**Background**

A consumer brand sells small flying toys for indoor play and has them made under contract. It wants a pocket quadcopter shaped like an egg with a face. It travels closed in a pocket or school bag, opens to fly and closes again. The child adds eyes and a mouth from the brand's sticker sheet. It is flown from a phone and has no camera.

**Goals**

- Closed, it stands upright and fits in 60 × 60 × 75 mm, with no rotor exposed.
- One press with one thumb, at no more than 6 N, readies all four rotors.
- It closes by hand, one section at a time. Sections already closed stay closed.
- Mass ready to fly: 34 g.
- Flight time: 6 minutes, at a mean electrical power of 6.7 W.
- Full thrust is at least 1.3 times the weight.
- It answers the phone at 10 m indoors.
- It recharges within 2 hours.
- The face has a round nose mark and clear room for eye stickers.

**Constraints**

- Volume: 50,000 a year.
- Charging uses the brand's USB lead, which gives 5 V and ends in a two-pin JST PH plug with 2 mm pitch. The plug must be reachable with the egg closed and standing.
- Any button must take a 50 N push.
- The opened toy must take a 5 N upward tug at its outermost point.
- A blocked rotor must lose power within 5 seconds, even if the software has failed.
- Use is indoors and dry.
- The maker is a moulder of small plastic toys. Final assembly is by hand, without soldering irons.
- A worn motor must be replaceable without cutting or soldering.

---

## What flight asks of a 60 mm egg

Six minutes at 6.7 W takes 6.7 × 0.1 = 0.67 Wh. A 3.7 V, 200 mAh cell holds 0.74 Wh, so there is little to waste. Ideal hover power is inversely proportional to rotor diameter, which makes diameter the first thing to win.

The other cases are a 50 N thumb on the button and a 5 N tug at an arm's tip.

| Choice | Alternative | Why it loses |
|---|---|---|
| Rotors on arms that fold into the skin, 35 mm across | Four fixed rotors inside the body | In a 60 mm circle each is at most 24.9 mm across; ideal hover power rises by a factor of 35/24.9 = 1.41 |
| Arms hinged near the top | Arms hinged near the bottom | Thrust would push them shut: at full throttle 0.136 N × 27 mm = 3.7 N mm about cancels the spring's 2.6 and the arm's weight, 0.85. Flight itself would then hang on each arm's catch, which near the top only hard landings need |
| Springy catches | One rigid catch plate | Closing one arm would lift the plate and free the other three |
| Separate crown over the hinges | Pins driven in from the side | Four holes in the visible skin, each with a mould slide |

The egg is 53 mm across and 64.5 mm high with its foot. Each arm is a strip of its skin, 9 mm wide, in a slot that is 9.4 mm wide at the widest line. The arms stand at 45° to the face, which leaves the front free of slots.

## Folding the rotors around the centre

Each motor lies radially in its folded arm with the shaft inward. The four propellers then stand upright around the axis, 6.9 mm from it. When an arm turns through 90°, its motor hangs shaft down and the propeller blows away from it.

Open, each rotor axis is 42.2 mm from the centre. Neighbours are 42.2 × √2 = 59.7 mm apart, so their discs clear by 24.7 mm. The blades pass the egg by about 1.6 mm.

## A hinge that thrust holds open

A 1.5 mm steel pin lies in two open cradles in the upper shell. A torsion spring of 0.35 mm wire fills the space between the arm's knuckles. It gives 4.7 N mm shut and 2.6 open. The arm, motor and propeller weigh about 3.2 g and need 0.0314 N × 27 mm = 0.85 N mm.

A tail on the arm reaches inward under the crown. Open, it points down and bears on a wall about 4.5 mm below the pin. The 5 N tug acts 48.5 mm out, so the tail sees 5 × 48.5 / 4.5 = 54 N. That force presses the pin sideways into its cradles and does not lift the crown. Only the tug's own 5 N acts upward there.

## One press, four hooks and the power switch

The button is a disc in the egg's underside. On it sits an acetal plate with four leaves, and each leaf's tooth overlaps an arm's hook by 0.6 mm. The 1 mm stroke frees all four.

A closing arm bends only its own leaf. With 7.6 mm of free length, 1.8 × 0.8 mm section and E = 2,800 MPa, that takes about 0.9 N. The return spring holds the plate down with 3 N, and the plate's hub and rod keep it from tipping, so the others stay latched.

A 2 mm rod carries the same stroke to the switch under the crown. A press wakes the controller, and a long press puts it to sleep. The phone could start the rotors under a child's fingers, so the controller's software must lock the motors except for one start within 30 seconds of each press, with the egg standing still. The model doesn't show this lock yet. The plate meets a screwed bridge after 1 mm, when the switch has moved 0.9 of its 1.8 mm, so the circuit board takes under 1 N. At 50 N the bridge's beam sees about 21 MPa.

## Rotor torque and current

| Per rotor | Needed (estimate) | Available |
|---|---|---|
| Hover, 9.5 g | 0.33 N mm at 34,000 rpm | 0.5 N mm rated |
| Full throttle, 13.9 g | 0.48 N mm, 0.92 A | 1.7 N mm stalled; fuse holds 1.1 A |

The drive is direct: a 6 × 15 mm coreless motor with its own bearings and the propeller pressed on its shaft. Diagonal pairs turn the same way. Four motors draw 3.7 A at full throttle, and the 25C cell gives 0.2 × 25 = 5 A.

## Cell, boards and leads between the arms

The cell stands in a walled bay at the rear. The control board stands behind the face, with the Bluetooth controller, motion sensor and barometer. The power board lies under the crown with the motor transistors, fuses, charger and sockets. The charging socket faces up through a well in the crown.

Each motor's two leads run up the arm between ribs, hang in a slack loop under the hinge and cross the wall behind it in a slit. All leads end in plugs, so no iron is needed in the egg.

## Splitting the egg so that the moulds open

The main seam is at the widest line, so both shells draw along the egg's axis. The second seam, just above the pins, lets the arms drop in from above. At 50,000 a year each plastic piece has its own mould.

| Pieces | Material | Process and what it asks |
|---|---|---|
| Two shells, crown | ABS | Injection moulding; 0.9 mm skin, 0.6° draft, slides at snaps |
| Arms | ABS | Injection moulding along the motor's axis; two side pins form the hinge holes |
| Ring foot, button, bridge | ABS | Injection moulding, straight draw |
| Latch plate | Acetal | Injection moulding; its leaves flex at every closing |
| Propellers, two hands | PA6 | Injection moulding, gated on the hub so both blades fill alike |
| Arm and return springs | Spring steel | Coiled wire |
| Two boards | FR4 | Etched, placed and soldered in panels |
| Tapes, barometer pad | Foam | Die-cut |

Motors, cell, switch, connectors, hinge pins, push rod and 1.4 mm screws are bought.

## Building upward, repairing from the top

1. Cement the foot into the lower shell. Add button, latch plate, rod and return spring, then screw down the bridge.
2. Tape in the cell and control board.
3. Snap on the upper shell and drive two screws from below.
4. Screw in the power board.
5. Fit each arm with motor, propeller, spring and pin, and lower it open into its cradles.
6. Push in the plugs, the cell's last, and snap on the crown.

For repair, a blade in the crown's notch lifts it off. The arm then comes out, and a pin through its small window pushes out the motor.

## Check against the brief

| Target | Verdict |
|---|---|
| 60 × 60 × 75 mm closed, rotors covered | Met: 53 × 53 × 64.5 mm. It stands: the cell shifts the centre of mass by 5.4 × 18.8/38 = 2.7 mm, and the foot's radius is 12.6 mm |
| One press, 6 N | Met: 3 × 6/5 = 3.6 N from the return spring at full stroke, plus under 1 N from the switch |
| Closed sections stay closed | Met: 0.9 N on one leaf against 3 N on the plate, whose hub and rod limit its tilt; the rod's play lifts a tooth by about 0.3 × 11/35 = 0.1 of 0.6 mm |
| 34 g | Missed: about 38 g estimated. The plastic pieces, still too heavy in the model that follows, must lose 4 g in skin and ribs, and the 5 N and 50 N cases be reworked; failing that, would the brand take 38 g and 7.0 W? |
| 6.7 W mean | Missed: 1.9 A × 3.7 V = 7.0 W estimated. At 34 g it would be at most 7.0 × 34/38 = 6.3 W, still to be measured in flight |
| 6 minutes | To be tested: 0.70 of 0.74 Wh leaves 5%, which the cell's own loss at 1.9 A may use up; the cut to 34 g would leave 15% |
| Thrust 1.3 × weight | To be tested: 13.9 / 9.5 = 1.46 estimated |
| 10 m radio reach | To be tested |
| Charge in 2 hours | To be tested: 200 mAh / 150 mA = 80 minutes, plus the taper at the end |
| Nose mark, sticker room | Met: 6 mm disc; the face is plain from there up to the crown, 20 mm higher |
| JST PH lead, reachable closed | Met: socket faces up through the crown |
| 50 N on the button | To be tested: 21 MPa in the bridge's beam |
| 5 N at the tip | To be tested: 54 N at the tail, once the stress there and in the arm's root is worked out |
| Blocked rotor off in 5 s | To be tested: the fuse should trip in about 2 s at full throttle's 2.8 A. At part throttle it is slower or may hold; that must be worked out, and a hardware cut-out added if it exceeds 5 s |
| Motor replaceable, no soldering | Met: push fit and plug |
| 50,000 a year, hand assembly | Met: a mould per plastic piece, the busiest making 4 × 50,000 = 200,000 arms, one every 2.6 minutes round the clock; and snaps, screws and plugs |

There are three further weaknesses. All stay open, and I can't accept the second. Each propeller must be lined up with its arm by hand before the arm is closed, as the bridge's forks only straighten it at the end; the brand has yet to be asked whether that suits a child. The open arms have no lock and no damper, so a landing harder than roughly 0.5 m/s can fold them far enough for the blades to touch the egg. A broken blade could hit a child's eye, so each open arm needs a catch that holds in a hard landing and yields to a hand; drop tests with the rotors turning must set its force, and the spring must still carry the arm into it. The model that follows doesn't have the catch yet, and its release waits for it. The seam also crosses the face at the nose, and two snap windows lie just below it, where the mouth goes: the brand's mouth sticker must cover the windows, or the front snaps be redrawn without them.

design.py (build123d, millimetres) builds the pieces and their assembly, and ends with product, the parts list, where each made piece names the folder of its shop programs. Its other words: bodies: what moves as one, the first standing still; joins: how the copies of a body hold; joints: a tree, each at 0 in the pose drawn; after: joints that move first; holds_by: the pair that keeps a setting, or hand, or load; flexible: thin and springy; stops: copies that meet at the end of a range; followers: pushed along until they touch; springs: their two ends; cables: drawn only; order: each copy with the way it comes from, and how far; show: about six seconds of the product at work; limbs: a latch, tab or flap that bends as part of its piece; yearly: how many are made in a year; spec: the ratings, loads, sizes and flows of such a product; drives: what moves each axis; balances: it walks, flies, swims or balances. Part 1 of 2:

FILE: design.py
import functools
import math

from build123d import *


# Egg. It stands on z = 0 and faces -y. Sizes of an arm and its slot are given with the arm along +x.
EGG_R, EGG_HALF = 26.5, 31.5  # radius and half length
SEAM_Z = 33  # widest line, where the shells meet
CROWN_Z = 55.8  # seam under the crown
SKIN, WALL, RIB = 0.9, 1.0, 0.9  # of the shells, of the small mouldings, and of ribs
DRAFT = 0.6  # degrees
LEAN = math.tan(math.radians(DRAFT))
ARM_ANGLES = (45, 135, 225, 315)
FOUR = (1, 2, 3, 4)
LENS_D, LENS_DEPTH, LENS_GAP = 6, 0.2, 0.08  # blank on the face: a sunk disc of the lower shell, in a notch of the upper

# Slots
SLOT_W = 9.4  # at the seam; the draft widens it towards both ends
SLOT_END, SLOT_CORNER = 13.35, 1.75
SLOT_REACH = 28  # from the seam to either end
SILL_Z, SILL_W = 6.1, 6  # the hook passes over this
CHEEK_X = 18.4  # inner edge of the slot's side walls
GUSSET = 3

# Shell joint
TAB_X, TAB_W = 10.4, 4  # snap windows, front and rear
TAB_Z0, TAB_Z1 = 27.6, 29
TAB_MARK = 0.08  # sunk field between each window and the seam
TAB_R0, TAB_R1, BARB_R = 24.1, 25, 25.8  # tab's faces at its tip, and its barb
TONGUE_L = 1.5  # plain tongues on the side petals
STAY_H, STAY_Y, STAY_PLAY, STAY_LEAD = 2, 23.4, 0.1, 0.6  # ribs that stand up behind the upper shell's front and rear petals
WELL_X, WELL_D, WELL_TOP = 24, 3, 31.4  # screw wells
WELL_MOUTH = 26.2  # the pointed end of a well's mouth has a land instead of a knife edge
SCREW_D, PILOT_D, CLEAR_D, BOSS_D = 1.4, 1.1, 1.7, 3.2  # thread-forming screws
LONG_SCREW, SHORT_SCREW, TIP_ROOM = 6, 4, 0.7
PILOT_TOP = 40.5  # the bosses are cored up to the wall
LEDGE_R, LEDGE_Z, CLIP_TIP, CLIP_W, CLIP_T = 16.6, 49.6, 48.2, 5, 1.1  # four clips of the crown
CLIP_BARB, CLIP_ANGLE, CLIP_PLAY = 0.6, 15, 0.04  # it catches nearly square, to keep the hinge pins in; a blade in the notch lifts the crown
CLIP_RISE = CLIP_BARB * math.tan(math.radians(CLIP_ANGLE))
PRY_W, PRY_H = 4.6, 0.9  # notch in the crown's rim

# Ring foot
FOOT_R0, FOOT_R1, FOOT_H = 11.35, 12.6, 1.5
POST_W, POST_T, POST_BEAD = 2.6, 0.9, 0.55
POST_TOP, POST_GRIP, POST_PLAY = 7.5, 2.8, 0.15

# Button
BUTTON_R, BUTTON_GAP = 9.3, 0.2
BUTTON_RIM_Z, CREASE_R, CREASE_Z, DISH_Z = 3.4, 8, 2.8, 3.4
KNOB_R, KNOB_Z = 4.2, 2.1
KEY_W, KEY_R = 2.6, 9.9
SYMBOL_R, SYMBOL_W, SYMBOL_BAR, SYMBOL_DEPTH = 1.65, 0.5, 0.8, 0.2
SEAT_Z, LUG_R, LUG_W, LUG_T, LUG_ANGLE = 5.9, 10.8, 2.4, 1.3, 21.5  # lugs that keep the button in
STROKE = 1  # until the latch plate meets the bridge; the arms are free after 0.6

# Latch
HUB_D, HUB_FLATS, HUB_Z, HUB_PLAY = 5, 4.2, 4, 0.15
LEAF_Z, LEAF_T, LEAF_W, LEAF_ROOT, LEAF_END = 7.75, 0.8, 1.8, 3.4, 12.4
LEAF_WAY = 2.6  # between the prongs of a hook
CATCH_X, CATCH_DEPTH, CATCH_PLAY = 11, 0.6, 0.1
SPIGOT_D = 3.8
ROD_D, ROD_L, ROD_Z = 2, 40, 5.1
KNURL_D, KNURL_L, KNURL_TEETH = 2.2, 5, 12
RETURN_WIRE, RETURN_D, RETURN_COILS, RETURN_FITTED, RETURN_FREE = 0.4, 5.2, 4, 5, 10
BRIDGE_X, BRIDGE_Z, BRIDGE_TOP, BRIDGE_W, BRIDGE_SKIRT, BRIDGE_PAD = 14.8, 13, 20, 1.6, 3, 2.5
BRIDGE_ROOF = LEAF_Z + LEAF_T + RETURN_FITTED
PARK_HALF, PARK_T, PARK_X0, PARK_X1, PARK_W, PARK_FLARE = 12.5, 1.1, 5.2, 9.5, 7.6, 30  # plate with four forks; each keeps a folded blade within 4 degrees

# Arm
ARM_W, ARM_DEPTH, ARM_SIDE = 9, 3, 1.15
ARM_END, ARM_TIP_Z, ARM_CORNER, ARM_EDGE = 13.6, 6.5, 1.5, 0.2
RECESS_W, RECESS_Z = 5, 7.7
WINDOW_W, WINDOW_H, WINDOW_Z, WINDOW_CORNER = 2, 2.8, 31.5, 0.35
HOOK_END, BAR_Z0, BAR_Z1 = 9.55, 6.6, 7.7  # cross bar of the hook
NOSE_L, NOSE_LEAD = 1.1, 0.6  # chamfers that lead the hook over the sill from 1.1 aside
ARM_RIB, CHANNEL_DEPTH, CHANNEL_TOP, FAN_ANGLE = 1.25, 2.4, 52, 14  # inner ribs
CUP_X, CUP_PLAY, CUP_CRUSH, CRUSH_R = 15.5, 0.1, 0.2, 0.4
GRIP_Z0, GRIP_Z1, GRIP_W = 44.8, 46, 1.1  # a cross rib pinches the leads here

# Hinge
HINGE_X, HINGE_Z, OPEN = 15.2, 55, 90  # the turning blades clear the egg by 1.6
PIN_D, PIN_L = 1.5, 14
KNUCKLE_R, KNUCKLE_GAP, KNUCKLE_TOP = 2, 6.2, 57.5
HAUNCH_X, HAUNCH_Z, HAUNCH_R = 15.8, 42, 2  # the side walls deepen from this height up to the eye's underside, and blend into it
# The tail reaches inward under the crown. In the open arm it points down and bears on the wall behind the hinge, 4.5 from the pin:
# 5 N up on the arm's tip give 54 N there, which press the pin level into its cradles and leave the crown alone.
TAIL_END, TAIL_CREST, TAIL_TOP, TAIL_NECK, TAIL_W0, TAIL_W1 = 9.8, 12.6, 59, 57.9, 6.6, 4.6
HOOD_X, HOOD_Z, HOOD_R = 12.5, 56.5, 0.6  # the tail's underside over the coil; it keeps the spring wound until the arm is fitted
SHOULDER_X, SHOULDER_W, HEEL_X = 11, 5.2, 12  # from here the tail flares into both knuckles, and slopes down to their eyes
TAIL_SWEEP, CROWN_RELIEF = 3.4, 8  # room under the crown's lip, and degrees by which the lip stands off the open arm
BACK_X, BACK_T, BACK_TOP, BACK_RAMP, BACK_GUSSET = 13, 1.3, 51.8, 1, 1.6  # wall behind each hinge
SLIT_W, SLIT_Z = 1.3, 51  # the motor's leads cross that wall here, beside the cheek
SLIT_SIDES = (-1, 1, -1, 1)  # towards the side petals
CRADLE_W, CRADLE_Z, CRADLE_LEAD, KEEPER_X = 16.6, 52.2, 0.3, 13.4
COIL_WIRE, COIL_R, COIL_TURNS, COIL_PITCH = 0.35, 1.15, 15, 0.36  # the coil fills the gap between the knuckles
FIXED_LEG, LEG_LEAN, ARM_LEG_Z = 5, 6.5, 49.5
# The spring gives 4.7 N mm shut and 2.6 open, against 0.8 of the arm's weight: the blades stay clear in a landing at 0.5 m/s, or 0.7 under hover thrust.
# Its rate is low, since the arm's root takes the spring's work as a blow at each opening.
PRELOAD = 115  # degrees of wind left in the open arm

# Rotor
MOTOR_D, MOTOR_L, SHAFT_D, SHAFT_L, NOSE_D = 6, 15, 0.8, 4.5, 2.2
MOTOR_X, MOTOR_Z = 9.2, 28  # front face of the can, folded
PROP_HUB_D, PROP_HUB_L, PROP_GAP, BLADE_Z = 3, 4.8, 0.8, 1.5
PROP_BORE, PROP_FLATS = 0.84, 0.72  # three flats in the bore crush on the shaft
PROP_GATE = 0.9  # flat on the hub's dome: gated on the axis, both blades fill alike
BLADE = [(1, 2.1, 28), (3, 3.6, 28), (5.5, 5.2, 25), (9, 6.3, 20), (12.5, 6.4, 16), (15.5, 5.6, 13.5), (16.9, 3.9, 12.5), (17.5, 1.8, 12.5)]  # radius, chord, pitch angle
BLADE_EDGE, BLADE_CAMBER = 0.5, 0.25

# Deck and electrics
DECK_Z, DECK_CORNER = 46.1, 16.3
HATCH_W, HATCH_D, HATCH_Y = 11, 3.8, -11.2  # the link's plug passes the deck here
GUIDE_D, GUIDE_Z, PLUNGER_ROOM = 4.8, 42, 3
STANDOFF_X = 12.4
RESTS = ((-8.2, 1.2), (13.1, 5))  # y and width of two ribs under the power board
BOARD_T = 0.8
POWER_Z, POWER_HALF, POWER_CORNER, POWER_REAR = 50.2, 12.5, 14.6, 13.9
POWER_TOP = POWER_Z + BOARD_T
NOTCH_X, NOTCH_W = 9.9, 6.4  # the tails swing through these notches of the power board
CONTROL_Y, CONTROL_W, CONTROL_Z0, CONTROL_Z1 = -15.25, 16, 19.5, 46
CONTROL_RIB_X, CONTROL_TAB, CONTROL_BRACE, HOLDER_TOP = 4.5, 2.6, 27, 32
BARO_AT, BARO_H, BARO_PAD, BARO_PAD_T, BARO_SQUEEZE, FINGER_W = (-2.4, 7.6), 0.95, 3.6, 3, 0.5, 2.6
FINGER_Y = CONTROL_Y + BOARD_T + BARO_H - BARO_SQUEEZE + BARO_PAD_T  # face of the bridge's finger that carries the barometer's pad
# The rod meets the plunger after 0.1 and takes it in by 0.9, with under 1 N. With the stack 0.5 long or short, the switch still opens, closes and never bottoms.
SWITCH_W, SWITCH_L, SWITCH_BODY, SWITCH_H, SWITCH_KNOB, SWITCH_TRAVEL, SWITCH_TAB = 3.6, 4.6, 2.8, 5, 1.6, 1.8, 0.9
SOCKET_Y, SOCKET_W, SOCKET_D, SOCKET_H, SOCKET_PITCH, SOCKET_TAIL = 11.6, 5.9, 4.5, 6, 2, 3.4  # JST PH, two pins, upright
SOCKET_PIN_Y = SOCKET_Y - 0.55  # pins and keyway lie towards the egg's axis
PORT_W, PORT_D, PORT_CHAMFER, PORT_KEY = 8.2, 6.8, 1.9, 1.8
# Sockets of the leads: width, depth, height, and height with the plug in
MOTOR_SOCKET, MOTOR_PITCH, MOTOR_TAIL = (4.25, 3.2, 4.2, 5.4), 1.25, 2.3  # Molex PicoBlade, two pins, upright
MOTOR_PINS, MOTOR_PIN_OFF = (8.1, 1.7), 0.45  # middle of the pins for arm 1, mirrored for the others; the body lies this much further out
LINK_SOCKET, LINK_SOCKET_PITCH, LINK_SOCKET_Y = (9, 2.9, 4.25, 6.3), 1, -5.4  # JST SH, seven pins, upright
CELL_SOCKET, CELL_PITCH, CELL_SOCKET_Y = (6.6, 4.5, 1.4, 1.55), 1.2, 1.5  # Molex Pico-EZmate, four pins, two to a pole
PLUG_GRIP = 0.04  # by which a plug is tight in its socket
CELL_W, CELL_T, CELL_L, CELL_CORNER, GUARD_L = 15, 7.5, 23, 2, 2.5
CELL_Y, CELL_Z, CELL_SWELL, CELL_RIB_X = 15, 21.5, 0.7, 3.5  # its corners stand 0.4 inside the bay's walls and 1.9 from the motor cups
TAPE_T, TAPE_W, TAPE_H, TAPE_Z = 1, 7, 10, 27
BAY_Y = CELL_Y - TAPE_T  # inner face of the bay's front wall
LEAD_D, CELL_LEAD_D = 0.6, 0.7
# The motor leads hang in a loop of 17 under the hinge, clear of the spring and the arm's side walls; the open arm takes up 15 of it. Place, heading and the way across the pair
LOOP = (((20.3, -0.7, 47.4), (-1, -0.6, -0.2), (0.4, -0.8, -0.6)),
        ((16.5, 0.4, 45), (-0.3, 0.9, -0.2), (-0.8, -0.4, -0.7)),
        ((17.3, 3.9, 47.1), (0.5, 0.1, 1), (0, 1, -0.3)))
LINK_NETS = ("G2", "G3", "VBAT", "KEY", "GND", "G4", "G1")  # wires between the boards, along x
LINK_WAYS, LINK_PITCH, LINK_Y, LINK_Z = len(LINK_NETS), 1.27, -12, 42.5

UP = (Align.CENTER, Align.CENTER, Align.MIN)
DOWN = (Align.CENTER, Align.CENTER, Align.MAX)
OUTWARD = (Align.MIN, Align.CENTER)
FAR = 40  # beyond the egg


def egg_r(z, inset=0.0):
    """Radius of the egg at height z, or of a skin that lies inset below its surface."""
    return (EGG_R - inset) * math.sqrt(1 - ((z - SEAM_Z) / (EGG_HALF - inset)) ** 2)


@functools.cache
def egg(inset=0.0):
    with BuildPart() as body:
        with BuildSketch(Plane.XZ.rotated((0, 0, ARM_ANGLES[0]))):
            with BuildLine():  # half an ellipse
                reach, low, high = 2 * (EGG_R - inset), SEAM_Z - EGG_HALF + inset, SEAM_Z + EGG_HALF - inset
                Bezier((0, low), (reach, low), (reach, high), (0, high), weights=(3, 1, 1, 3))
                Line((0, low), (0, high))
            make_face()
        revolve(axis=Axis.Z)
    return body.part


def slab(z0, z1):
    return Solid.make_box(2 * FAR, 2 * FAR, z1 - z0, Plane((-FAR, -FAR, z0)))


def block(x0, x1, y0, y1, z0, z1):
    return Solid.make_box(x1 - x0, y1 - y0, z1 - z0, Plane((x0, y0, z0)))


def drafted(outline, top, foot):
    """A wall or plug that has this outline at the height top and widens by the draft towards the height foot."""
    with BuildPart() as body:
        with BuildSketch(Plane.XY.offset(foot)) as root:
            Polygon(*outline, align=None)
            offset(amount=abs(top - foot) * LEAN, kind=Kind.INTERSECTION)
        extrude(root.sketch, amount=abs(top - foot), dir=(0, 0, 1 if top > foot else -1), taper=DRAFT)
    return body.part


def box_outline(x0, x1, y0, y1):
    return [(x0, y0), (x1, y0), (x1, y1), (x0, y1)]


def deck_outline(half, corner):
    """A square whose sides face the arms, with its corners cut off."""
    side = half * math.sqrt(2) - corner
    return [(corner, -side), (corner, side), (side, corner), (-side, corner), (-corner, side), (-corner, -side), (-side, -corner), (side, -corner)]


def across(outline, width):
    """An (x, z) outline drawn out to both sides of the arm's middle plane."""
    with BuildPart() as body:
        with BuildSketch(Plane.XZ):
            Polygon(*outline, align=None)
        extrude(amount=width / 2, both=True)
    return body.part


def at_arms(shape):
    return [shape.rotate(Axis.Z, angle) for angle in ARM_ANGLES]


def at_petals(shape):
    return [shape.rotate(Axis.Z, angle - ARM_ANGLES[0]) for angle in ARM_ANGLES]


def pin(d, x, top, foot):
    """A round boss or core pin at x that is d across at the height top and widens by the draft towards foot."""
    way = (0, 0, 1 if top > foot else -1)
    return Solid.make_cone(d / 2 + abs(top - foot) * LEAN, d / 2, abs(top - foot), Plane((x, 0, foot), z_dir=way))


def lens_disc(grow=0.0):
    """A round plug through the face at the seam."""
    return Solid.make_cylinder(LENS_D / 2 + grow, 3, Plane((0, 2 - EGG_R, SEAM_Z), z_dir=(0, -1, 0)))


def bay_outline(front, side):
    """The room behind y = front that keeps the distance side from the middle planes of both rear arms."""
    slant = side * math.sqrt(2)
    return [(slant - front, front), (front - slant, front), (FAR - slant, FAR), (slant - FAR, FAR)]


def cell_bay(end, side):
    """Front and side walls of the cell's bay, from the seam to the height end. They continue the cheeks of the rear slots."""
    lean = abs(end - SEAM_Z) * LEAN
    return drafted(bay_outline(BAY_Y - RIB, side), SEAM_Z, end) - drafted(bay_outline(BAY_Y + lean, SLOT_W / 2 + RIB + lean), end, SEAM_Z)


def lower_slot():
    with BuildPart() as slot:
        with BuildSketch(Plane.XY.offset(SEAM_Z - SLOT_REACH)):
            with Locations((SLOT_END, 0)):
                RectangleRounded(FAR - SLOT_END, SLOT_W + 2 * SLOT_REACH * LEAN, SLOT_CORNER, align=OUTWARD)
        extrude(amount=SLOT_REACH + 1, taper=DRAFT)
    return slot.part


def cheek_block(x, way):
    """Both side walls of a slot and the slot between them, from the seam upward (1) or downward (-1)."""
    return drafted(box_outline(x, FAR, -SLOT_W / 2 - RIB, SLOT_W / 2 + RIB), SEAM_Z, SEAM_Z + way * SLOT_REACH)


def post_section(grow=0.0):
    with BuildSketch() as section:
        with PolarLocations(FOOT_R0 + POST_T / 2, 4):
            Rectangle(POST_T + grow, POST_W + grow)
        with PolarLocations(FOOT_R1 - POST_BEAD - 0.05, 4):
            Circle(POST_BEAD + grow / 2)
    return section.sketch


def button_outline(grow=0.0):
    with BuildSketch() as outline:
        Circle(BUTTON_R + grow)
        RectangleRounded(KEY_W + 2 * grow, 2 * (KEY_R + grow), 0.3 + grow)
    return outline.sketch


def hub_section(grow=0.0, turn=0):
    with BuildSketch() as section:
        Circle((HUB_D + grow) / 2)
        Rectangle(2 * HUB_D, HUB_FLATS + grow, rotation=turn, mode=Mode.INTERSECT)
    return section.sketch


def seam_stays(x):
    """Two ribs at the rear that rise past the seam. They back the upper petal against a grip, and so keep its tabs hooked."""
    face = EGG_R - SKIN - STAY_PLAY
    with BuildPart() as stays:
        with BuildSketch(Plane.XZ):
            Polygon((0, SEAM_Z), (face, SEAM_Z), (face - 0.05, SEAM_Z + STAY_H / 3), (face - STAY_LEAD, SEAM_Z + STAY_H), (0, SEAM_Z + STAY_H), align=None)
        revolve(axis=Axis.Z)
        add(egg(WALL / 2) & slab(0, SEAM_Z))
        add(Compound([drafted(box_outline(side * x - RIB / 2, side * x + RIB / 2, STAY_Y, FAR), SEAM_Z + STAY_H, CELL_Z - 1) for side in (1, -1)]), mode=Mode.INTERSECT)
    return stays.part


def make_lower_shell():
    floor = SEAM_Z - EGG_HALF
    board_wall = CONTROL_Y - TAPE_T
    with BuildPart() as shell:
        add(at_arms(cheek_block(CHEEK_X, -1)))
        add(cell_bay(SEAM_Z - SLOT_REACH, SLOT_W / 2 - 0.7))
        for side in (1, -1):
            add(pin(WELL_D + 2 * WALL, side * WELL_X, SEAM_Z, floor + 10))
            add(pin(BOSS_D, side * BRIDGE_X, BRIDGE_Z, floor))
            # seat and back stop of the cell
            rib = (side * CELL_RIB_X - RIB / 2, side * CELL_RIB_X + RIB / 2)
            add(drafted(box_outline(*rib, BAY_Y - RIB / 2, FAR), CELL_Z, floor))
            add(drafted(box_outline(*rib, CELL_Y + CELL_T + CELL_SWELL, FAR), CELL_Z + CELL_T, CELL_Z - 1))
            # seat of the control board, and brace of its wall
            rib = (side * CONTROL_RIB_X - RIB / 2, side * CONTROL_RIB_X + RIB / 2)
            add(drafted(box_outline(*rib, -FAR, CONTROL_Y + BOARD_T + 0.5), CONTROL_Z0, floor))
            add(drafted(box_outline(*rib, -FAR, board_wall - RIB / 2), CONTROL_BRACE, floor))
        # wall that the control board is taped to
        add(drafted(box_outline(-CONTROL_RIB_X - RIB, CONTROL_RIB_X + RIB, board_wall - RIB, board_wall), HOLDER_TOP, floor))
        with BuildSketch(Plane.XY.offset(floor)):  # sockets of the foot
            with PolarLocations((FOOT_R0 + FOOT_R1) / 2, 4):
                Rectangle(FOOT_R1 - FOOT_R0 + 2 * RIB, POST_W + 2 * RIB)
        extrude(amount=POST_TOP + RIB - floor, taper=DRAFT)
        with Locations((0, 0, SEAT_Z)):  # seat of the button's lugs, a ring that ties the four petals together
            Cylinder(FOOT_R1, SEAT_Z, align=DOWN)
        add(egg(WALL / 2), mode=Mode.INTERSECT)
        add(egg() - egg(SKIN))
        add(slab(0, SEAM_Z), mode=Mode.INTERSECT)
        add([seam_stays(CELL_RIB_X), seam_stays(CONTROL_RIB_X).rotate(Axis.Z, 180)])
        # blank on the face, backed by a flat
        backing = drafted(box_outline(-LENS_D / 2 - 0.5, LENS_D / 2 + 0.5, -FAR, LENS_DEPTH + SKIN + 0.2 - EGG_R), SEAM_Z + LENS_D, TAB_Z0 - 2)
        add(backing & slab(0, SEAM_Z) & egg(WALL / 2))
        add(lens_disc(), mode=Mode.SUBTRACT)
        add(lens_disc() & backing & egg(LENS_DEPTH))
        add(at_arms(lower_slot()), mode=Mode.SUBTRACT)
        add(at_arms(block(HOOK_END, SLOT_END + 1, -SILL_W / 2, SILL_W / 2, SILL_Z, SILL_Z + 2)), mode=Mode.SUBTRACT)
        extrude(button_outline(BUTTON_GAP), amount=SEAT_Z + 1, mode=Mode.SUBTRACT)
        extrude(post_section(POST_PLAY), amount=POST_TOP, mode=Mode.SUBTRACT)
        for side in (1, -1):
            add(pin(WELL_D, side * WELL_X, WELL_TOP, floor + 10), mode=Mode.SUBTRACT)
            with Locations((side * (WELL_X + WELL_D / 2), 0, WELL_MOUTH)):
                Cone(1.25, 0.55, 3.5, align=DOWN, mode=Mode.SUBTRACT)
            add(pin(PILOT_D, side * BRIDGE_X, BRIDGE_Z + BRIDGE_PAD - LONG_SCREW - TIP_ROOM, BRIDGE_Z), mode=Mode.SUBTRACT)
        with Locations((WELL_X, 0, SEAM_Z), (-WELL_X, 0, SEAM_Z)):
            Hole(CLEAR_D / 2, SEAM_Z - WELL_TOP)
        with Locations((0, 0, TAB_Z0)):
            with GridLocations(2 * TAB_X, 2 * (EGG_R - 2), 2, 2):
                Box(TAB_W, 6, TAB_Z1 - TAB_Z0, align=UP, mode=Mode.SUBTRACT)
        add([block(x - TAB_W / 2, x + TAB_W / 2, -FAR, FAR, TAB_Z0 + 0.5, SEAM_Z + 1) - egg(TAB_MARK) for x in (TAB_X, -TAB_X)], mode=Mode.SUBTRACT)
    return shell.part


def shell_tabs(profile, along):
    """Four tabs of this (radius, z) profile, two on each of the petals that lie along the x (0) or y (90) axis."""
    half = TAB_W / 2 - 0.2
    with BuildPart() as tabs:
        with BuildSketch(Plane.XZ.rotated((0, 0, ARM_ANGLES[0]))):
            Polygon(*profile, align=None)
        revolve(axis=Axis.Z)
        strips = [drafted(box_outline(-FAR, FAR, y - half, y + half), TAB_Z0 - 1, CROWN_Z).rotate(Axis.Z, along) for y in (TAB_X, -TAB_X)]
        add(strips[0] + strips[1], mode=Mode.INTERSECT)
    return tabs.part


def slot_half(z):
    return SLOT_W / 2 + abs(z - SEAM_Z) * LEAN


def stop_x(z):
    """The inner face of the wall behind the hinge at height z."""
    return BACK_X + (z - BACK_TOP + BACK_RAMP) * LEAN


def deck_well():
    """The room over the deck, out to the walls behind the hinges."""
    return drafted(deck_outline(stop_x(DECK_Z + RIB), DECK_CORNER), DECK_Z + RIB, CROWN_Z + 1)


def upper_slot():
    """The slot as far in as the wall behind the hinge and its gussets, and the gap over that wall."""
    x = BACK_X + BACK_T + (BACK_TOP - BACK_RAMP - SEAM_Z) * LEAN
    half = slot_half(BACK_TOP)
    top = SEAM_Z + SLOT_REACH
    side = [(FAR, SLOT_W / 2), (x + BACK_GUSSET, SLOT_W / 2), (x, SLOT_W / 2 - BACK_GUSSET)]
    return drafted(side + [(u, -v) for u, v in reversed(side)], SEAM_Z, top) + drafted(box_outline(BACK_X - 2, FAR - 1, -half, half), BACK_TOP, top)


def back_ramps():
    """The wall's top is a wedge. It parts the tail from the spring's leg as the arm is lowered, and so takes over the spring's load."""
    low, outer = BACK_TOP - BACK_RAMP, BACK_X + BACK_T
    inner = [(BACK_X - 0.1, BACK_TOP - 0.6), (BACK_X + 0.35, BACK_TOP), (BACK_X + 0.35, BACK_TOP + 1), (BACK_X - 0.1, BACK_TOP + 1)]  # clear of the tail's heel
    wedge = [(BACK_X + 0.55, BACK_TOP), (outer + 0.08, low - 0.1), (outer + 0.08, BACK_TOP + 1), (BACK_X + 0.55, BACK_TOP + 1)]
    between_cheeks = drafted(box_outline(0, FAR, -slot_half(low), slot_half(low)), low, CROWN_Z)
    return (across(inner, 2 * SLOT_W) & between_cheeks) + across(wedge, TAIL_W0)


def lead_slit(side):
    half = slot_half(SLIT_Z)
    return drafted(box_outline(BACK_X - 1, CHEEK_X, *sorted((side * (half - SLIT_W), side * half))), SLIT_Z, BACK_TOP + 1)


def blade_way():
    """What the cheeks leave open under the deck."""
    return across([(0, SEAM_Z), (CHEEK_X, SEAM_Z), (CHEEK_X - 0.3, DECK_Z - GUSSET), (BACK_X + BACK_T + 0.3, DECK_Z), (0, DECK_Z)], 2 * SLOT_W)


def make_upper_shell():
    deck_top = DECK_Z + RIB
    lip_r = EGG_R - SKIN - 0.15
    root = [(lip_r, SEAM_Z), (lip_r + 0.4, SEAM_Z), (lip_r + 0.4, DECK_Z), (TAB_R0 - 0.25, DECK_Z)]
    snap = [(TAB_R0, TAB_Z0 - 0.4), (TAB_R1, TAB_Z0 - 0.4), (TAB_R1, TAB_Z0 + 0.1), (BARB_R, TAB_Z1 - 0.4), (BARB_R, TAB_Z1 - 0.05), (TAB_R1 + 0.15, TAB_Z1 - 0.05), *root]
    tongue = [(TAB_R0 + 0.3, SEAM_Z - TONGUE_L), (lip_r - 0.2, SEAM_Z - TONGUE_L), *root[:3], (TAB_R0 + 0.1, DECK_Z)]
    with BuildPart() as shell:
        add(at_arms(cheek_block(BACK_X - 1, 1) - blade_way()))
        add(at_arms(drafted(box_outline(BACK_X - 1, FAR, -CRADLE_W / 2, CRADLE_W / 2), CRADLE_Z, CROWN_Z)))
        add(cell_bay(CRADLE_Z, SLOT_W / 2 - 0.2))
        add(deck_well(), mode=Mode.SUBTRACT)
        for side in (1, -1):
            add(pin(BOSS_D, side * WELL_X, SEAM_Z, CROWN_Z))
        for y in (-(CLIP_W - RIB) / 2, 0, (CLIP_W - RIB) / 2):  # ribs that the crown's clips hook under
            ledge = drafted(box_outline(LEDGE_R, FAR, y - RIB / 2, y + RIB / 2), LEDGE_Z, CROWN_Z)
            add(at_petals(ledge & across([(LEDGE_R, LEDGE_Z + CLIP_RISE), (LEDGE_R + CLIP_BARB, LEDGE_Z), (FAR, LEDGE_Z), (FAR, CROWN_Z), (LEDGE_R + 0.1, CROWN_Z)], 2 * CLIP_W)))
        for side in (1, -1):  # stops over the cell
            rib = (side * (CELL_W / 3 - RIB / 2), side * (CELL_W / 3 + RIB / 2))
            add(drafted(box_outline(*sorted(rib), CELL_Y + CELL_T / 2, FAR), CELL_Z + CELL_L + GUARD_L + 0.4, CROWN_Z))
        add([shell_tabs(snap, 90), shell_tabs(tongue, 0)])
        add(egg(WALL / 2), mode=Mode.INTERSECT)
        add((egg() - egg(SKIN)) & slab(SEAM_Z, CROWN_Z))
        add(slab(0, CROWN_Z), mode=Mode.INTERSECT)
        add(at_arms(upper_slot()), mode=Mode.SUBTRACT)
        # deck, which ties the four petals together; it ends at the cell's bay
        with BuildSketch(Plane.XY.offset(DECK_Z)):
            Polygon(*deck_outline(stop_x(deck_top), DECK_CORNER), align=None)
            with Locations((0, BAY_Y + 0.2)):
                Rectangle(FAR, FAR, align=(Align.CENTER, Align.MIN), mode=Mode.SUBTRACT)
            with Locations((0, HATCH_Y)):
                RectangleRounded(HATCH_W, HATCH_D, 1, mode=Mode.SUBTRACT)
            with Locations((0, CONTROL_Y + BOARD_T / 2)):
                Rectangle(CONTROL_TAB + 0.8, BOARD_T + 0.6, mode=Mode.SUBTRACT)
        extrude(amount=RIB)
        add(at_arms(back_ramps()), mode=Mode.SUBTRACT)
        add([lead_slit(side).rotate(Axis.Z, angle) for side, angle in zip(SLIT_SIDES, ARM_ANGLES)], mode=Mode.SUBTRACT)
        add([drafted(box_outline(-width / 2, width / 2, y - RIB / 2, y + RIB / 2), POWER_Z, deck_top) for y, width in RESTS])
        add(pin(GUIDE_D, 0, GUIDE_Z, DECK_Z))  # guide of the push rod, with room for the switch's plunger
        with BuildSketch(Plane.XZ):
            hole = ROD_D / 2 + 0.15
            Polygon((0, GUIDE_Z), (hole + 0.4, GUIDE_Z), (hole + 0.03, GUIDE_Z + 0.4), (hole, GUIDE_Z + 1.8), (PLUNGER_ROOM / 2 - 0.05, GUIDE_Z + 3), (PLUNGER_ROOM / 2, deck_top), (0, deck_top), align=None)
        revolve(axis=Axis.Z, mode=Mode.SUBTRACT)
        for side in (1, -1):
            add(pin(BOSS_D, side * STANDOFF_X, POWER_Z, deck_top))
            add(pin(PILOT_D, side * STANDOFF_X, DECK_Z, POWER_Z), mode=Mode.SUBTRACT)
            add(pin(PILOT_D, side * WELL_X, PILOT_TOP, SEAM_Z), mode=Mode.SUBTRACT)
        with BuildPart(mode=Mode.PRIVATE) as cradle:
            with BuildSketch(Plane.XZ):
                with Locations((HINGE_X, HINGE_Z + 1)):
                    SlotCenterToCenter(2, PIN_D + 0.1, rotation=90)
            extrude(amount=PIN_L / 2 + 0.3, both=True)
            with BuildSketch(Plane.XY.offset(CROWN_Z - CRADLE_LEAD - 0.1)):
                with Locations((HINGE_X, 0)):
                    Rectangle(PIN_D - 0.1, PIN_L + 0.4)
            extrude(amount=2 * CRADLE_LEAD, taper=-45)
        add(at_arms(cradle.part), mode=Mode.SUBTRACT)
        add(lens_disc(LENS_GAP), mode=Mode.SUBTRACT)
    return shell.part


def crown_notch():
    """Room for the back of the open arm, and for its root as it turns."""
    hinge = Axis((HINGE_X, 0, HINGE_Z), (0, -1, 0))
    half = slot_half(CROWN_Z)
    with BuildPart() as notch:
        with BuildSketch(Plane((HINGE_X, 0, HINGE_Z), x_dir=(0, 1, 0), z_dir=(1, 0, 0))):
            with BuildLine():
                side = ThreePointArc((-half - 1, TAIL_SWEEP - 0.7), (0, TAIL_SWEEP), (half + 1, TAIL_SWEEP - 0.7))
                Polyline(side @ 1, (half + 1, 0), (-half - 1, 0), side @ 0)
            make_face()
        revolve(axis=hinge, revolution_arc=90)
        add(egg().rotate(hinge, OPEN + CROWN_RELIEF))
        add(block(TAIL_END, FAR, -half, half, CROWN_Z - 0.5, CROWN_Z + 6), mode=Mode.INTERSECT)
    return notch.part


def port_outline(grow=0.0):
    x, y, c = PORT_W / 2 + grow, PORT_D / 2 + grow, PORT_CHAMFER + 0.6 * grow
    return [(u, SOCKET_Y + v) for u, v in ((x, c - y), (x, y - c), (x - c, y), (c - x, y), (-x, y - c), (-x, c - y), (c - x, -y), (x - c, -y))]


def make_crown():
    top = SEAM_Z + EGG_HALF
    port_floor = POWER_TOP + SOCKET_H
    face, catch = LEDGE_R - 0.05, LEDGE_Z - CLIP_PLAY
    clip = [(face - CLIP_T, CLIP_TIP), (face - 0.1, CLIP_TIP), (LEDGE_R + CLIP_BARB, catch - 0.3), (LEDGE_R + CLIP_BARB, catch), (face, catch + CLIP_RISE + 0.01),
            (face + 0.1, CROWN_Z), (FAR, CROWN_Z), (FAR, top), (face - CLIP_T - 0.3, top)]
    keeper = slot_half(CROWN_Z) + 0.05
    with BuildPart() as crown:
        for side in (1, -1):  # keepers of the hinge pins
            add(at_arms(drafted(box_outline(KEEPER_X, FAR, *sorted((side * keeper, side * (keeper + 1.4)))), CROWN_Z, top)))
        add(at_petals(across(clip, 2 * CLIP_W) & drafted(box_outline(0, FAR, -CLIP_W / 2, CLIP_W / 2), CLIP_TIP, top)))
        add(drafted(port_outline(RIB), port_floor - RIB, top))
        add(egg(WALL / 2), mode=Mode.INTERSECT)
        add((egg() - egg(SKIN)) & slab(CROWN_Z, top + 1))
        add(at_arms(crown_notch()), mode=Mode.SUBTRACT)
        add(drafted(port_outline(), port_floor, top), mode=Mode.SUBTRACT)
        with BuildSketch(Plane.XY.offset(port_floor)):  # opening for the socket, with a notch at its keyway
            with Locations((0, SOCKET_Y)):
                RectangleRounded(SOCKET_W + 0.6, SOCKET_D + 0.6, 0.6)
                Rectangle(PORT_KEY, PORT_D / 2 - 0.1, align=(Align.CENTER, Align.MAX))
        extrude(amount=-RIB - 0.1, mode=Mode.SUBTRACT)
        add(block(-PRY_W / 2, PRY_W / 2, face + 0.1, FAR, CROWN_Z, CROWN_Z + PRY_H), mode=Mode.SUBTRACT)
    return crown.part


def make_foot():
    with BuildPart() as foot:
        with BuildSketch():
            Circle(FOOT_R1)
            Circle(FOOT_R0 - 0.05, mode=Mode.SUBTRACT)
        extrude(amount=FOOT_H)
        fillet(foot.edges().group_by(Axis.Z)[0], 0.25)
        drafted_part = POST_TOP - POST_GRIP - FOOT_H
        with BuildSketch(Plane.XY.offset(FOOT_H)):
            add(post_section(2 * drafted_part * LEAN))
        extrude(amount=drafted_part, taper=DRAFT)
        extrude(foot.faces().group_by(Axis.Z)[-1], amount=POST_GRIP)
        chamfer(foot.edges().group_by(Axis.Z)[-1], 0.2)
    return foot.part


def make_button():
    skirt_top, skirt_r = SEAT_Z + LUG_T, BUTTON_R - WALL
    slope = (BUTTON_RIM_Z - CREASE_Z) / (BUTTON_R - CREASE_R)
    with BuildPart() as button:
        with BuildSketch(Plane.XZ) as profile:
            with BuildLine():
                Polyline((KNOB_R + 0.05, DISH_Z), (KNOB_R, KNOB_Z), (0, KNOB_Z), (0, LEAF_Z), (LEAF_ROOT, LEAF_Z), (LEAF_ROOT + 0.05, DISH_Z + WALL),
                         (skirt_r - 0.05, CREASE_Z + WALL + 0.1), (skirt_r, skirt_top), (KEY_R + 1, skirt_top),
                         (KEY_R + 1, CREASE_Z + slope * (KEY_R + 1 - CREASE_R)), (CREASE_R, CREASE_Z))
                ThreePointArc((CREASE_R, CREASE_Z), ((CREASE_R + KNOB_R) / 2, (CREASE_Z + DISH_Z) / 2 + 0.08), (KNOB_R + 0.05, DISH_Z))
            make_face()
            fillet([v for v in profile.vertices() if abs(v.X - KNOB_R) < 0.01], 0.3)
            fillet([v for v in profile.vertices() if abs(v.X - CREASE_R) < 0.01], 1)
        revolve(axis=Axis.Z)
        extrude(button_outline(), amount=LEAF_Z, mode=Mode.INTERSECT)
        with BuildSketch(Plane.XY.offset(SEAT_Z)):
            for angle in (LUG_ANGLE, -LUG_ANGLE):
                with PolarLocations(BUTTON_R - RIB / 2, 2, angle):
                    Rectangle(LUG_R - BUTTON_R + RIB / 2, LUG_W, align=OUTWARD)
        extrude(amount=LUG_T)
        with BuildSketch(Plane.XY.offset(KNOB_Z + WALL + SYMBOL_DEPTH)):
            add(hub_section(turn=ARM_ANGLES[0]))
        extrude(amount=LEAF_Z, mode=Mode.SUBTRACT)
        with BuildSketch(Plane.XY.offset(KNOB_Z)):  # power symbol
            SlotArc(Edge.make_circle(SYMBOL_R, start_angle=-45, end_angle=225), SYMBOL_W)
            with Locations((0, -1.1)):
                SlotOverall(3.2, SYMBOL_BAR, rotation=90)
        extrude(amount=SYMBOL_DEPTH, mode=Mode.SUBTRACT)
    return button.part


def make_latch():
    """Four leaves with a tooth each. A closing arm bends only its own leaf, with under 1 N; the button lifts all four."""
    tooth_x, tooth_z, top = CATCH_X + CATCH_PLAY, BAR_Z1 - CATCH_DEPTH, LEAF_Z + LEAF_T
    stop_z = BRIDGE_ROOF - STROKE
    with BuildPart() as leaf:
        add(across([(0, LEAF_Z), (tooth_x, LEAF_Z), (tooth_x, tooth_z), (tooth_x + 0.25, tooth_z), (LEAF_END, LEAF_Z), (LEAF_END, top - 0.25), (tooth_x, top), (0, top)], LEAF_W))
        chamfer(leaf.edges().filter_by(Axis.Z).group_by(Axis.X)[-1], 0.45)  # leads the nose between the hook's prongs
    with BuildPart() as latch:
        with BuildSketch(Plane.XY.offset(HUB_Z)):
            add(hub_section(-HUB_PLAY))
        extrude(amount=LEAF_Z - HUB_Z)
        chamfer(latch.edges().group_by(Axis.Z)[0], 0.3)
        with Locations((0, 0, LEAF_Z)):
            Cylinder(LEAF_ROOT, LEAF_T, align=UP)
        add(at_petals(leaf.part))
        add(pin(SPIGOT_D, 0, stop_z, top))
        with Locations((0, 0, stop_z)):
            CounterSinkHole(ROD_D / 2, ROD_D / 2 + 0.25, stop_z - ROD_Z, 90)
    return latch.part


def parking_plate():
    """Four forks for the lower blades. Their flared mouths turn a blade straight as its arm shuts."""
    mouth = PARK_W / 2 + PARK_HALF * math.tan(math.radians(PARK_FLARE))
    side = [(PARK_X0, PARK_W / 2), (PARK_X1, PARK_W / 2), (PARK_X1 + PARK_HALF, mouth)]
    with BuildSketch() as plate:
        Rectangle(2 * PARK_HALF, 2 * PARK_HALF)
        with PolarLocations(0, 4, ARM_ANGLES[0]):
            Polygon(*[(x, -y) for x, y in side], *reversed(side), align=None, mode=Mode.SUBTRACT)
        fillet(plate.vertices(), 0.5)
    return plate.sketch


def make_bridge():
    bore, rod_way = RETURN_D + 0.6, ROD_D + 0.5
    pad_top, pad_r = BRIDGE_Z + BRIDGE_PAD, CLEAR_D / 2 + 1.3
    end = BRIDGE_X - pad_r + 0.4
    with BuildPart() as bridge:
        add(drafted(box_outline(-BRIDGE_X, BRIDGE_X, -BRIDGE_W / 2, BRIDGE_W / 2), BRIDGE_TOP, BRIDGE_Z))
        side_view = [(BRIDGE_X, BRIDGE_Z), (BRIDGE_X, pad_top), (end, pad_top), (end - 0.3, pad_top + 1.5), (bore / 2 + RIB, BRIDGE_TOP)]
        add(across(side_view + [(-x, z) for x, z in reversed(side_view)], bore), mode=Mode.INTERSECT)
        add(pin(rod_way + 2 * WALL + 0.3, 0, BRIDGE_TOP, BRIDGE_ROOF))
        with Locations((BRIDGE_X, 0, pad_top), (-BRIDGE_X, 0, pad_top)):
            Cylinder(pad_r, BRIDGE_PAD, align=DOWN)
            Hole(CLEAR_D / 2, BRIDGE_PAD)
        with Locations((0, 0, BRIDGE_Z)):
            Cylinder(bore / 2 + WALL, BRIDGE_ROOF + WALL - BRIDGE_Z, align=UP)
            Cylinder(bore / 2 + WALL, BRIDGE_Z - BRIDGE_ROOF + BRIDGE_SKIRT, align=DOWN)
        fillet(bridge.edges().group_by(Axis.Z)[0], 0.3)
        with BuildSketch(Plane.XY.offset(BRIDGE_Z)):
            add(parking_plate())
        extrude(amount=PARK_T)
        add(drafted(box_outline(-WALL / 2, WALL / 2, 0.5 - PARK_HALF, PARK_HALF - 0.5), pad_top, BRIDGE_Z))  # rib along the front and rear forks
        finger_x, finger_top = -BARO_AT[0], CONTROL_Z0 + BARO_AT[1] + BARO_PAD / 2
        add(drafted(box_outline(finger_x - FINGER_W / 2, finger_x + FINGER_W / 2, FINGER_Y, FINGER_Y + PARK_T), finger_top, BRIDGE_Z))
        add(drafted(box_outline(0, finger_x, FINGER_Y + 0.05, FINGER_Y + PARK_T - 0.05), pad_top, BRIDGE_Z))
        add(pin(bore, 0, BRIDGE_ROOF, BRIDGE_ROOF - BRIDGE_SKIRT), mode=Mode.SUBTRACT)
        add(pin(rod_way, 0, BRIDGE_ROOF, BRIDGE_TOP), mode=Mode.SUBTRACT)
        with Locations((0, 0, BRIDGE_ROOF)):
            Cone(rod_way / 2 + 0.2, rod_way / 2 - 0.1, 0.3, align=UP, mode=Mode.SUBTRACT)
    return bridge.part


def arm_strip(width, centre=0.0, way=1):
    """A strip along the arm that is width wide at the egg's widest line. Towards the axis it widens (1) or narrows (-1) by the draft."""
    x0, x1 = HOOK_END - 2, EGG_R + 2
    h0, h1 = (width / 2 + way * (EGG_R - x) * LEAN for x in (x0, x1))
    with BuildPart() as strip:
        with BuildSketch():
            Polygon((x0, centre - h0), (x1, centre - h1), (x1, centre + h1), (x0, centre + h0), align=None)
        extrude(amount=2 * SEAM_Z)
    return strip.part


def knuckle_outline():
    """About the hinge: the eye, and the web over it that carries the tail."""
    top = KNUCKLE_TOP - HINGE_Z
    with BuildSketch() as outline:
        Circle(KNUCKLE_R)
        Polygon((0.1 - KNUCKLE_R, 0), (4, 0), (4, top), (-1, top), (0.1 - KNUCKLE_R, top - 1), align=None)
    return outline.sketch


def tail_plan(start):
    """The tail seen from above, from x = start outward. It tapers, to pass the crown's charging well."""
    full = TAIL_CREST + 1
    side = [(start, (TAIL_W1 + (TAIL_W0 - TAIL_W1) * (start - TAIL_END) / (full - TAIL_END)) / 2), (full, TAIL_W0 / 2), (FAR, TAIL_W0 / 2)]
    with BuildPart() as plan:
        with BuildSketch():
            Polygon(*[(x, -y) for x, y in side], *reversed(side), align=None)
        extrude(amount=2 * FAR)
    return plan.part


def haunch_outline():
    """What deepens the arm's side walls towards the hinge, with a round throat under the eye."""
    eye = HINGE_Z - KNUCKLE_R
    with BuildSketch() as outline:
        Polygon((HINGE_X - 1, eye + 0.3), (HAUNCH_X, eye - 0.1), (egg_r(HAUNCH_Z, ARM_DEPTH), HAUNCH_Z), (FAR, HAUNCH_Z), (FAR, HINGE_Z), (HINGE_X, HINGE_Z), align=None)
        fillet(outline.vertices().sort_by_distance((HAUNCH_X, eye))[0], HAUNCH_R)
    return outline.sketch


def coil_room():
    """Between the knuckles and under the tail, with round corners."""
    with BuildPart() as room:
        add(arm_strip(KNUCKLE_GAP - 0.2) & across([(0, 0), (FAR, 0), (FAR, HOOD_Z - (FAR - HOOD_X) * LEAN), (0, HOOD_Z + HOOD_X * LEAN)], ARM_W))
        fillet(room.faces().sort_by(Axis.Z)[-1].edges().sort_by(SortBy.LENGTH)[-2:], HOOD_R)
    return room.part


def arm_tail():
    def bearing(x):
        """The underside at x, which lies on the wall behind the hinge when the arm is open."""
        return x, HINGE_Z + HINGE_X - stop_x(HINGE_Z - HINGE_X + x)
    root = HINGE_X + 1.5
    end_z = bearing(TAIL_END)[1]
    heel = [bearing(HEEL_X), (HOOD_X, HOOD_Z), (HOOD_X + 0.1, HINGE_Z + 0.2), (HINGE_X - 1.5, HINGE_Z - 1.3), (root, HINGE_Z - 1.3)]
    with BuildPart() as shoulders:
        with BuildSketch():
            flare = [(SHOULDER_X, SHOULDER_W / 2), (SHOULDER_X + 3, SHOULDER_W / 2 + 3), (FAR, SHOULDER_W / 2 + 3)]
            Polygon(*[(x, -y) for x, y in flare], *reversed(flare), align=None)
        extrude(amount=2 * FAR)
        add(across([(root, KNUCKLE_TOP), (HINGE_X - 1, KNUCKLE_TOP), (TAIL_CREST + 1, TAIL_NECK), (SHOULDER_X, TAIL_NECK - 0.05), bearing(SHOULDER_X), *heel], 2 * ARM_W), mode=Mode.INTERSECT)
        add(arm_strip(ARM_W), mode=Mode.INTERSECT)
    with BuildPart() as tail:
        add(across([(root, TAIL_NECK - 0.05), (HINGE_X - 1, TAIL_NECK), (TAIL_CREST, TAIL_TOP), (TAIL_CREST - 1, TAIL_TOP - 0.1), (TAIL_END, end_z + RIB),
                    (TAIL_END, end_z + 0.25), bearing(TAIL_END + 0.25), *heel], TAIL_W0))
        add(tail_plan(TAIL_END), mode=Mode.INTERSECT)
        add(shoulders.part)
        add(coil_room(), mode=Mode.SUBTRACT)
    return tail.part


def arm_profile(depth, knuckle=False):
    """The arm seen from its side: all that lies outside a line depth under the skin, and the rounded root."""
    with BuildPart() as body:
        with BuildSketch(Plane.XZ):
            Polygon((ARM_END, ARM_TIP_Z), (FAR, ARM_TIP_Z + 1), (FAR, HINGE_Z + FAR - HINGE_X), (HINGE_X, HINGE_Z), (ARM_END, HINGE_Z - 2), align=None)
            with Locations((0, SEAM_Z)):
                Ellipse(EGG_R - depth, EGG_HALF - depth, mode=Mode.SUBTRACT)
            if knuckle:
                add(haunch_outline())
                with Locations((HINGE_X, HINGE_Z)):
                    add(knuckle_outline())
        extrude(amount=ARM_W, both=True)
    return body.part


def along_motor(x):
    """A plane across the motor's axis at x, looking towards the egg's axis."""
    return Plane((x, 0, MOTOR_Z), x_dir=(0, 0, 1), z_dir=(-1, 0, 0))


def recess():
    return across([(CATCH_X, 0), (FAR, 0), (FAR, RECESS_Z + (FAR - CATCH_X) * LEAN), (CATCH_X, RECESS_Z)], RECESS_W)

def make_arm():
    rear = MOTOR_X + MOTOR_L
    tongue_top = RECESS_Z + ARM_SIDE
    with BuildPart() as inside:
        # ribs that part the leads from the spring's leg, and two that fan out to the tip
        for side in (1, -1):
            add(arm_strip(ARM_RIB, side * (WINDOW_W + ARM_RIB + 0.1) / 2, -1) & arm_profile(CHANNEL_DEPTH) & slab(MOTOR_Z, CHANNEL_TOP))
            fan = arm_strip(ARM_RIB, 0, -1).moved(Pos(0, 0, -MOTOR_Z)).rotate(Axis.X, side * FAN_ANGLE).moved(Pos(0, 0, MOTOR_Z - MOTOR_D / 2))
            add(fan & arm_profile(CHANNEL_DEPTH - 0.3) & slab(tongue_top + 1, MOTOR_Z - MOTOR_D / 2))
        # motor cup, with a rib towards the tip and a spine beside the leads
        cup_r, cup_l = MOTOR_D / 2 + WALL + 0.2, EGG_R - CUP_X
        add(Solid.make_cone(cup_r + 1.5 * cup_l * LEAN, cup_r, cup_l, along_motor(EGG_R)))
        for z0, z1, width in ((-cup_r - 0.7, 0, ARM_RIB), (0, cup_r + 0.7, WINDOW_W + 2 * ARM_RIB + 0.3)):
            add(along_motor(CUP_X).location * drafted(box_outline(z0, z1, -width / 2, width / 2), 0, -cup_l))
        with BuildSketch(Plane.XY.offset(MOTOR_Z)):  # bore, with a lead-in
            seat = (MOTOR_D + CUP_PLAY) / 2
            mouth = seat + (rear - CUP_X) * LEAN
            Polygon((CUP_X, 0), (rear, 0), (rear, seat), (CUP_X + 0.2, mouth), (CUP_X, mouth + 0.1), align=None)
        revolve(axis=Axis((0, 0, MOTOR_Z), (1, 0, 0)), mode=Mode.SUBTRACT)
        with Locations(along_motor(rear + 0.2)):  # three straight crush ribs grip the motor
            with PolarLocations((MOTOR_D - CUP_CRUSH) / 2 + CRUSH_R, 3, 60):
                rib_l = rear - CUP_X - 0.8
                Cylinder(CRUSH_R, rib_l, align=UP)
                with Locations((0, 0, rib_l)):
                    Cone(CRUSH_R, 0.1, 0.7, align=UP)
        way = arm_strip(WINDOW_W + 0.2) & slab(MOTOR_Z - 1, CHANNEL_TOP + 1)  # way of the leads, and their grip
        add(way, mode=Mode.SUBTRACT)
        add((arm_strip(ARM_W - RIB) - arm_strip(GRIP_W)) & arm_profile(CHANNEL_DEPTH - 0.1) & slab(GRIP_Z0, GRIP_Z1))
        # knuckles
        with BuildSketch(Plane.XZ):
            with Locations((HINGE_X, HINGE_Z)):
                add(knuckle_outline())
                Polygon((-1, CHANNEL_TOP - HINGE_Z), (6, CHANNEL_TOP - HINGE_Z - 0.2), (6, KNUCKLE_R), (-1, KNUCKLE_R), align=None)
        add((extrude(amount=ARM_W / 2 - RIB / 2, both=True, mode=Mode.PRIVATE) - arm_strip(KNUCKLE_GAP - 0.2)) & arm_profile(ARM_DEPTH, True))
        add(arm_tail())
        # roof of the recess, and solid corners beside it
        add(across([(ARM_END, ARM_TIP_Z + 0.2), (FAR, ARM_TIP_Z + 1), (FAR, tongue_top + 1), (ARM_END, tongue_top)], ARM_W - RIB))
        add((across([(ARM_END, ARM_TIP_Z + 0.2), (FAR, ARM_TIP_Z + 1), (FAR, tongue_top + 3), (ARM_END, tongue_top + 2)], ARM_W - RIB) - arm_strip(RECESS_W + 0.6)) & arm_profile(ARM_DEPTH + 0.05))
        add(egg(WALL / 2), mode=Mode.INTERSECT)
    with BuildPart() as arm:
        add(egg() & ((arm_strip(ARM_W) & arm_profile(ARM_DEPTH, True)) + arm_tail()))
        add(egg(WALL) & arm_strip(ARM_W - 2 * ARM_SIDE), mode=Mode.SUBTRACT)
        add(inside.part)
        with BuildSketch():  # rounded corners of the tip
            with Locations((ARM_END - 1, 0)):
                Rectangle(ARM_CORNER + 1, 2 * ARM_W, align=OUTWARD)
            with Locations((ARM_END, 0)):
                RectangleRounded(FAR, ARM_W + 2 * (EGG_R - ARM_END) * LEAN, ARM_CORNER, align=OUTWARD, mode=Mode.SUBTRACT)
        extrude(amount=MOTOR_Z / 2, mode=Mode.SUBTRACT)
        add(recess(), mode=Mode.SUBTRACT)  # its roof rises outward by the draft
        # hook: two prongs that turn inward and down to a cross bar with a ramp
        prongs = [(ARM_END, RECESS_Z + (ARM_END - CATCH_X) * LEAN), (CATCH_X, RECESS_Z), (CATCH_X, BAR_Z0), (HOOK_END, BAR_Z0 + 0.1), (HOOK_END, BAR_Z1), (CATCH_X, tongue_top - 0.08), (ARM_END, tongue_top)]
        leaf_way = [(HOOK_END, BAR_Z1 - 0.3), (HOOK_END + 0.5, BAR_Z1 - 0.02), (CATCH_X, BAR_Z1), (LEAF_END + 0.4, BAR_Z1), (LEAF_END + 0.4, FAR), (HOOK_END, FAR)]
        add((across(prongs, RECESS_W + 1) & arm_strip(RECESS_W + 0.3, 0, -1)) - (across(leaf_way, RECESS_W) & arm_strip(LEAF_WAY)))
        with BuildSketch(Plane.XY.offset(BAR_Z0)):  # lead-in on both front corners of the hook
            half = (RECESS_W + 0.3) / 2 - (EGG_R - HOOK_END) * LEAN
            Polygon((HOOK_END, half - NOSE_LEAD), (HOOK_END + 2 * NOSE_L, half + NOSE_LEAD), (HOOK_END, half + NOSE_LEAD), align=None)
            mirror(about=Plane.XZ)
        extrude(amount=tongue_top - BAR_Z0, mode=Mode.SUBTRACT)
        with BuildSketch(Plane.YZ.offset(EGG_R)):  # window over the motor's leads
            with Locations((0, WINDOW_Z)):
                RectangleRounded(WINDOW_W, WINDOW_H, WINDOW_CORNER)
        extrude(amount=2 * WALL, both=True, mode=Mode.SUBTRACT)
        with Locations(Location((HINGE_X, 0, HINGE_Z), (90, 0, 0))):
            Cylinder(PIN_D / 2 + 0.1, 2 * ARM_W, mode=Mode.SUBTRACT)
        skin = arm.faces().sort_by_distance((FAR, 0, SEAM_Z))[0]
        fillet(skin.edges().sort_by(SortBy.LENGTH)[-2:], ARM_EDGE)
    return arm.part


def coil_geometry():
    """Of the folded arm's spring: the length of the leg that lies on the arm, and the angle through which the wire is wound."""
    aside = COIL_PITCH * (COIL_TURNS + 0.5) / 2
    dx, dz = math.sqrt(egg_r(ARM_LEG_Z, WALL + COIL_WIRE / 2 + 0.02) ** 2 - aside ** 2) - HINGE_X, ARM_LEG_Z - HINGE_Z
    leg = math.sqrt(dx * dx + dz * dz - COIL_R ** 2)
    heading = math.degrees(math.atan2(dz, dx) - math.atan2(COIL_R, leg))
    return leg, 360 * COIL_TURNS + 90 + LEG_LEAN - heading


def coil_path():
    """The spring's wire about the hinge: the fixed leg, the coil and the arm's leg. Folding the arm winds it tighter."""
    leg, wound = coil_geometry()
    length = COIL_PITCH * wound / 360
    coil = Plane((0, -length / 2, 0), x_dir=Vector(-1, 0, 0).rotate(Axis.Y, -LEG_LEAN), z_dir=(0, 1, 0)) * Edge.make_helix(COIL_PITCH, length, COIL_R)
    start, end = (Vector(way.X, 0, way.Z).normalized() for way in (coil % 0, coil % 1))
    return coil @ 0 - start * FIXED_LEG, coil, coil @ 1 + end * leg


def make_arm_spring():
    fixed_tip, coil, arm_tip = coil_path()
    with BuildPart() as spring:
        with BuildSketch(Plane(coil @ 0, z_dir=coil % 0)):
            Circle(COIL_WIRE / 2)
        sweep(path=coil, is_frenet=True)
        for end, tip in ((coil @ 0, fixed_tip), (coil @ 1, arm_tip)):
            face = spring.faces().filter_by(GeomType.PLANE).sort_by_distance(end)[0]
            extrude(face, amount=(tip - end).length, dir=tip - end)
    return spring.part


def make_return_spring():
    with BuildPart() as spring:  # the room that its coils take
        Cylinder(RETURN_D / 2, RETURN_FITTED, align=UP)
        Hole(RETURN_D / 2 - RETURN_WIRE)
    return spring.part


def blade_plane(radius, angle):
    """A plane across the blade whose x runs along the chord to the leading edge, which lies towards the motor."""
    a = math.radians(angle)
    return Plane((radius, 0, BLADE_Z), x_dir=(0, math.cos(a), -math.sin(a)), z_dir=(1, 0, 0))


def make_propeller_a():
    """Turns clockwise seen from above, and blows away from its motor. The hub's face towards the motor is z = 0."""
    with BuildPart() as blade:
        for radius, chord, angle in BLADE:
            c, e = chord / 2, BLADE_EDGE / 2
            with BuildSketch(blade_plane(radius, angle)):
                with BuildLine():
                    Polyline((-c, -e), (-c, e), (c, e), (c, -e))
                    ThreePointArc((c, -e), (0, -e - BLADE_CAMBER * min(1, chord / 4)), (-c, -e))
                make_face()
        loft()
    with BuildPart() as propeller:
        Cylinder(PROP_HUB_D / 2, PROP_HUB_L, align=UP)
        fillet(propeller.edges().group_by(Axis.Z)[-1], (PROP_HUB_D - PROP_GATE) / 2)
        add([blade.part, blade.part.rotate(Axis.Z, 180)])
        with BuildSketch():
            Circle(PROP_BORE / 2)
            RegularPolygon(PROP_FLATS / 2, 3, major_radius=False, mode=Mode.INTERSECT)
        extrude(amount=SHAFT_L - PROP_GAP, mode=Mode.SUBTRACT)
        Cone(PROP_BORE / 2 + 0.15, PROP_BORE / 2 - 0.15, 0.3, align=UP, mode=Mode.SUBTRACT)
    return propeller.part


def make_propeller_b():
    with BuildPart() as propeller:
        add(mirror(make_propeller_a(), about=Plane.XZ, mode=Mode.PRIVATE))
    return propeller.part


def control_outline():
    """The control board, lying flat: y is the height over its seat. A tongue between the seat's ribs locates it, and a tab in the deck backs up its tape."""
    w, h, tab, tongue = CONTROL_W / 2, CONTROL_Z1 - CONTROL_Z0, CONTROL_TAB / 2, CONTROL_RIB_X - RIB / 2 - 0.15
    right = [(tongue, -1.5), (tongue, 0), (w, 0), (w, h - 2), (w - 2, h), (tab, h), (tab, h + 1.5)]
    return right + [(-x, y) for x, y in reversed(right)]


def make_control_board():
    with BuildPart() as board:
        with BuildSketch():
            Polygon(*control_outline(), align=None)
        extrude(amount=BOARD_T)
    return board.part


def power_outline():
    """An octagon with a notch for each tail, and without its front corner, where the link's wires come up."""
    def corner(along, aside):
        return (along + aside) / math.sqrt(2), (along - aside) / math.sqrt(2)
    reach, half = POWER_HALF * math.sqrt(2), NOTCH_W / 2
    quarter = [(POWER_CORNER, reach - POWER_CORNER), corner(POWER_HALF, half), corner(NOTCH_X, half), corner(NOTCH_X, -half)]
    right = [(x, -y) for x, y in reversed(quarter)] + quarter + [corner(POWER_HALF, -half), (reach - POWER_REAR, POWER_REAR)]
    return right + [(-x, y) for x, y in reversed(right)]


def motor_pin(n, out):
    """The outer (1) or inner (-1) pin of the socket for arm n, or the middle between them (0)."""
    angle = math.radians(ARM_ANGLES[n - 1])
    return math.copysign(MOTOR_PINS[0] + out * MOTOR_PITCH / 2, math.cos(angle)), math.copysign(MOTOR_PINS[1], math.sin(angle))


def make_power_board():
    with BuildPart() as board:
        with BuildSketch():
            Polygon(*power_outline(), align=None)
            with Locations((STANDOFF_X, 0), (-STANDOFF_X, 0)):
                Circle(CLEAR_D / 2, mode=Mode.SUBTRACT)
            with Locations((SOCKET_PITCH / 2, SOCKET_PIN_Y), (-SOCKET_PITCH / 2, SOCKET_PIN_Y)):
                Circle(0.375, mode=Mode.SUBTRACT)
            with Locations(*[motor_pin(n, out) for n in FOUR for out in (1, -1)]):
                Circle(0.25, mode=Mode.SUBTRACT)
        extrude(amount=BOARD_T)
    return board.part


def foam_pad(w, h, t):
    with BuildPart() as pad:
        with BuildSketch():
            RectangleRounded(w, h, 0.5)
        extrude(amount=t)
    return pad.part


def make_mounting_tape():
    return foam_pad(TAPE_W, TAPE_H, TAPE_T)


def make_barometer_foam():
    """Open-cell foam, stuck by its back to the bridge's finger. Its bare face lies on the barometer's vent, and keeps off light and draught."""
    return foam_pad(BARO_PAD, BARO_PAD, BARO_PAD_T)
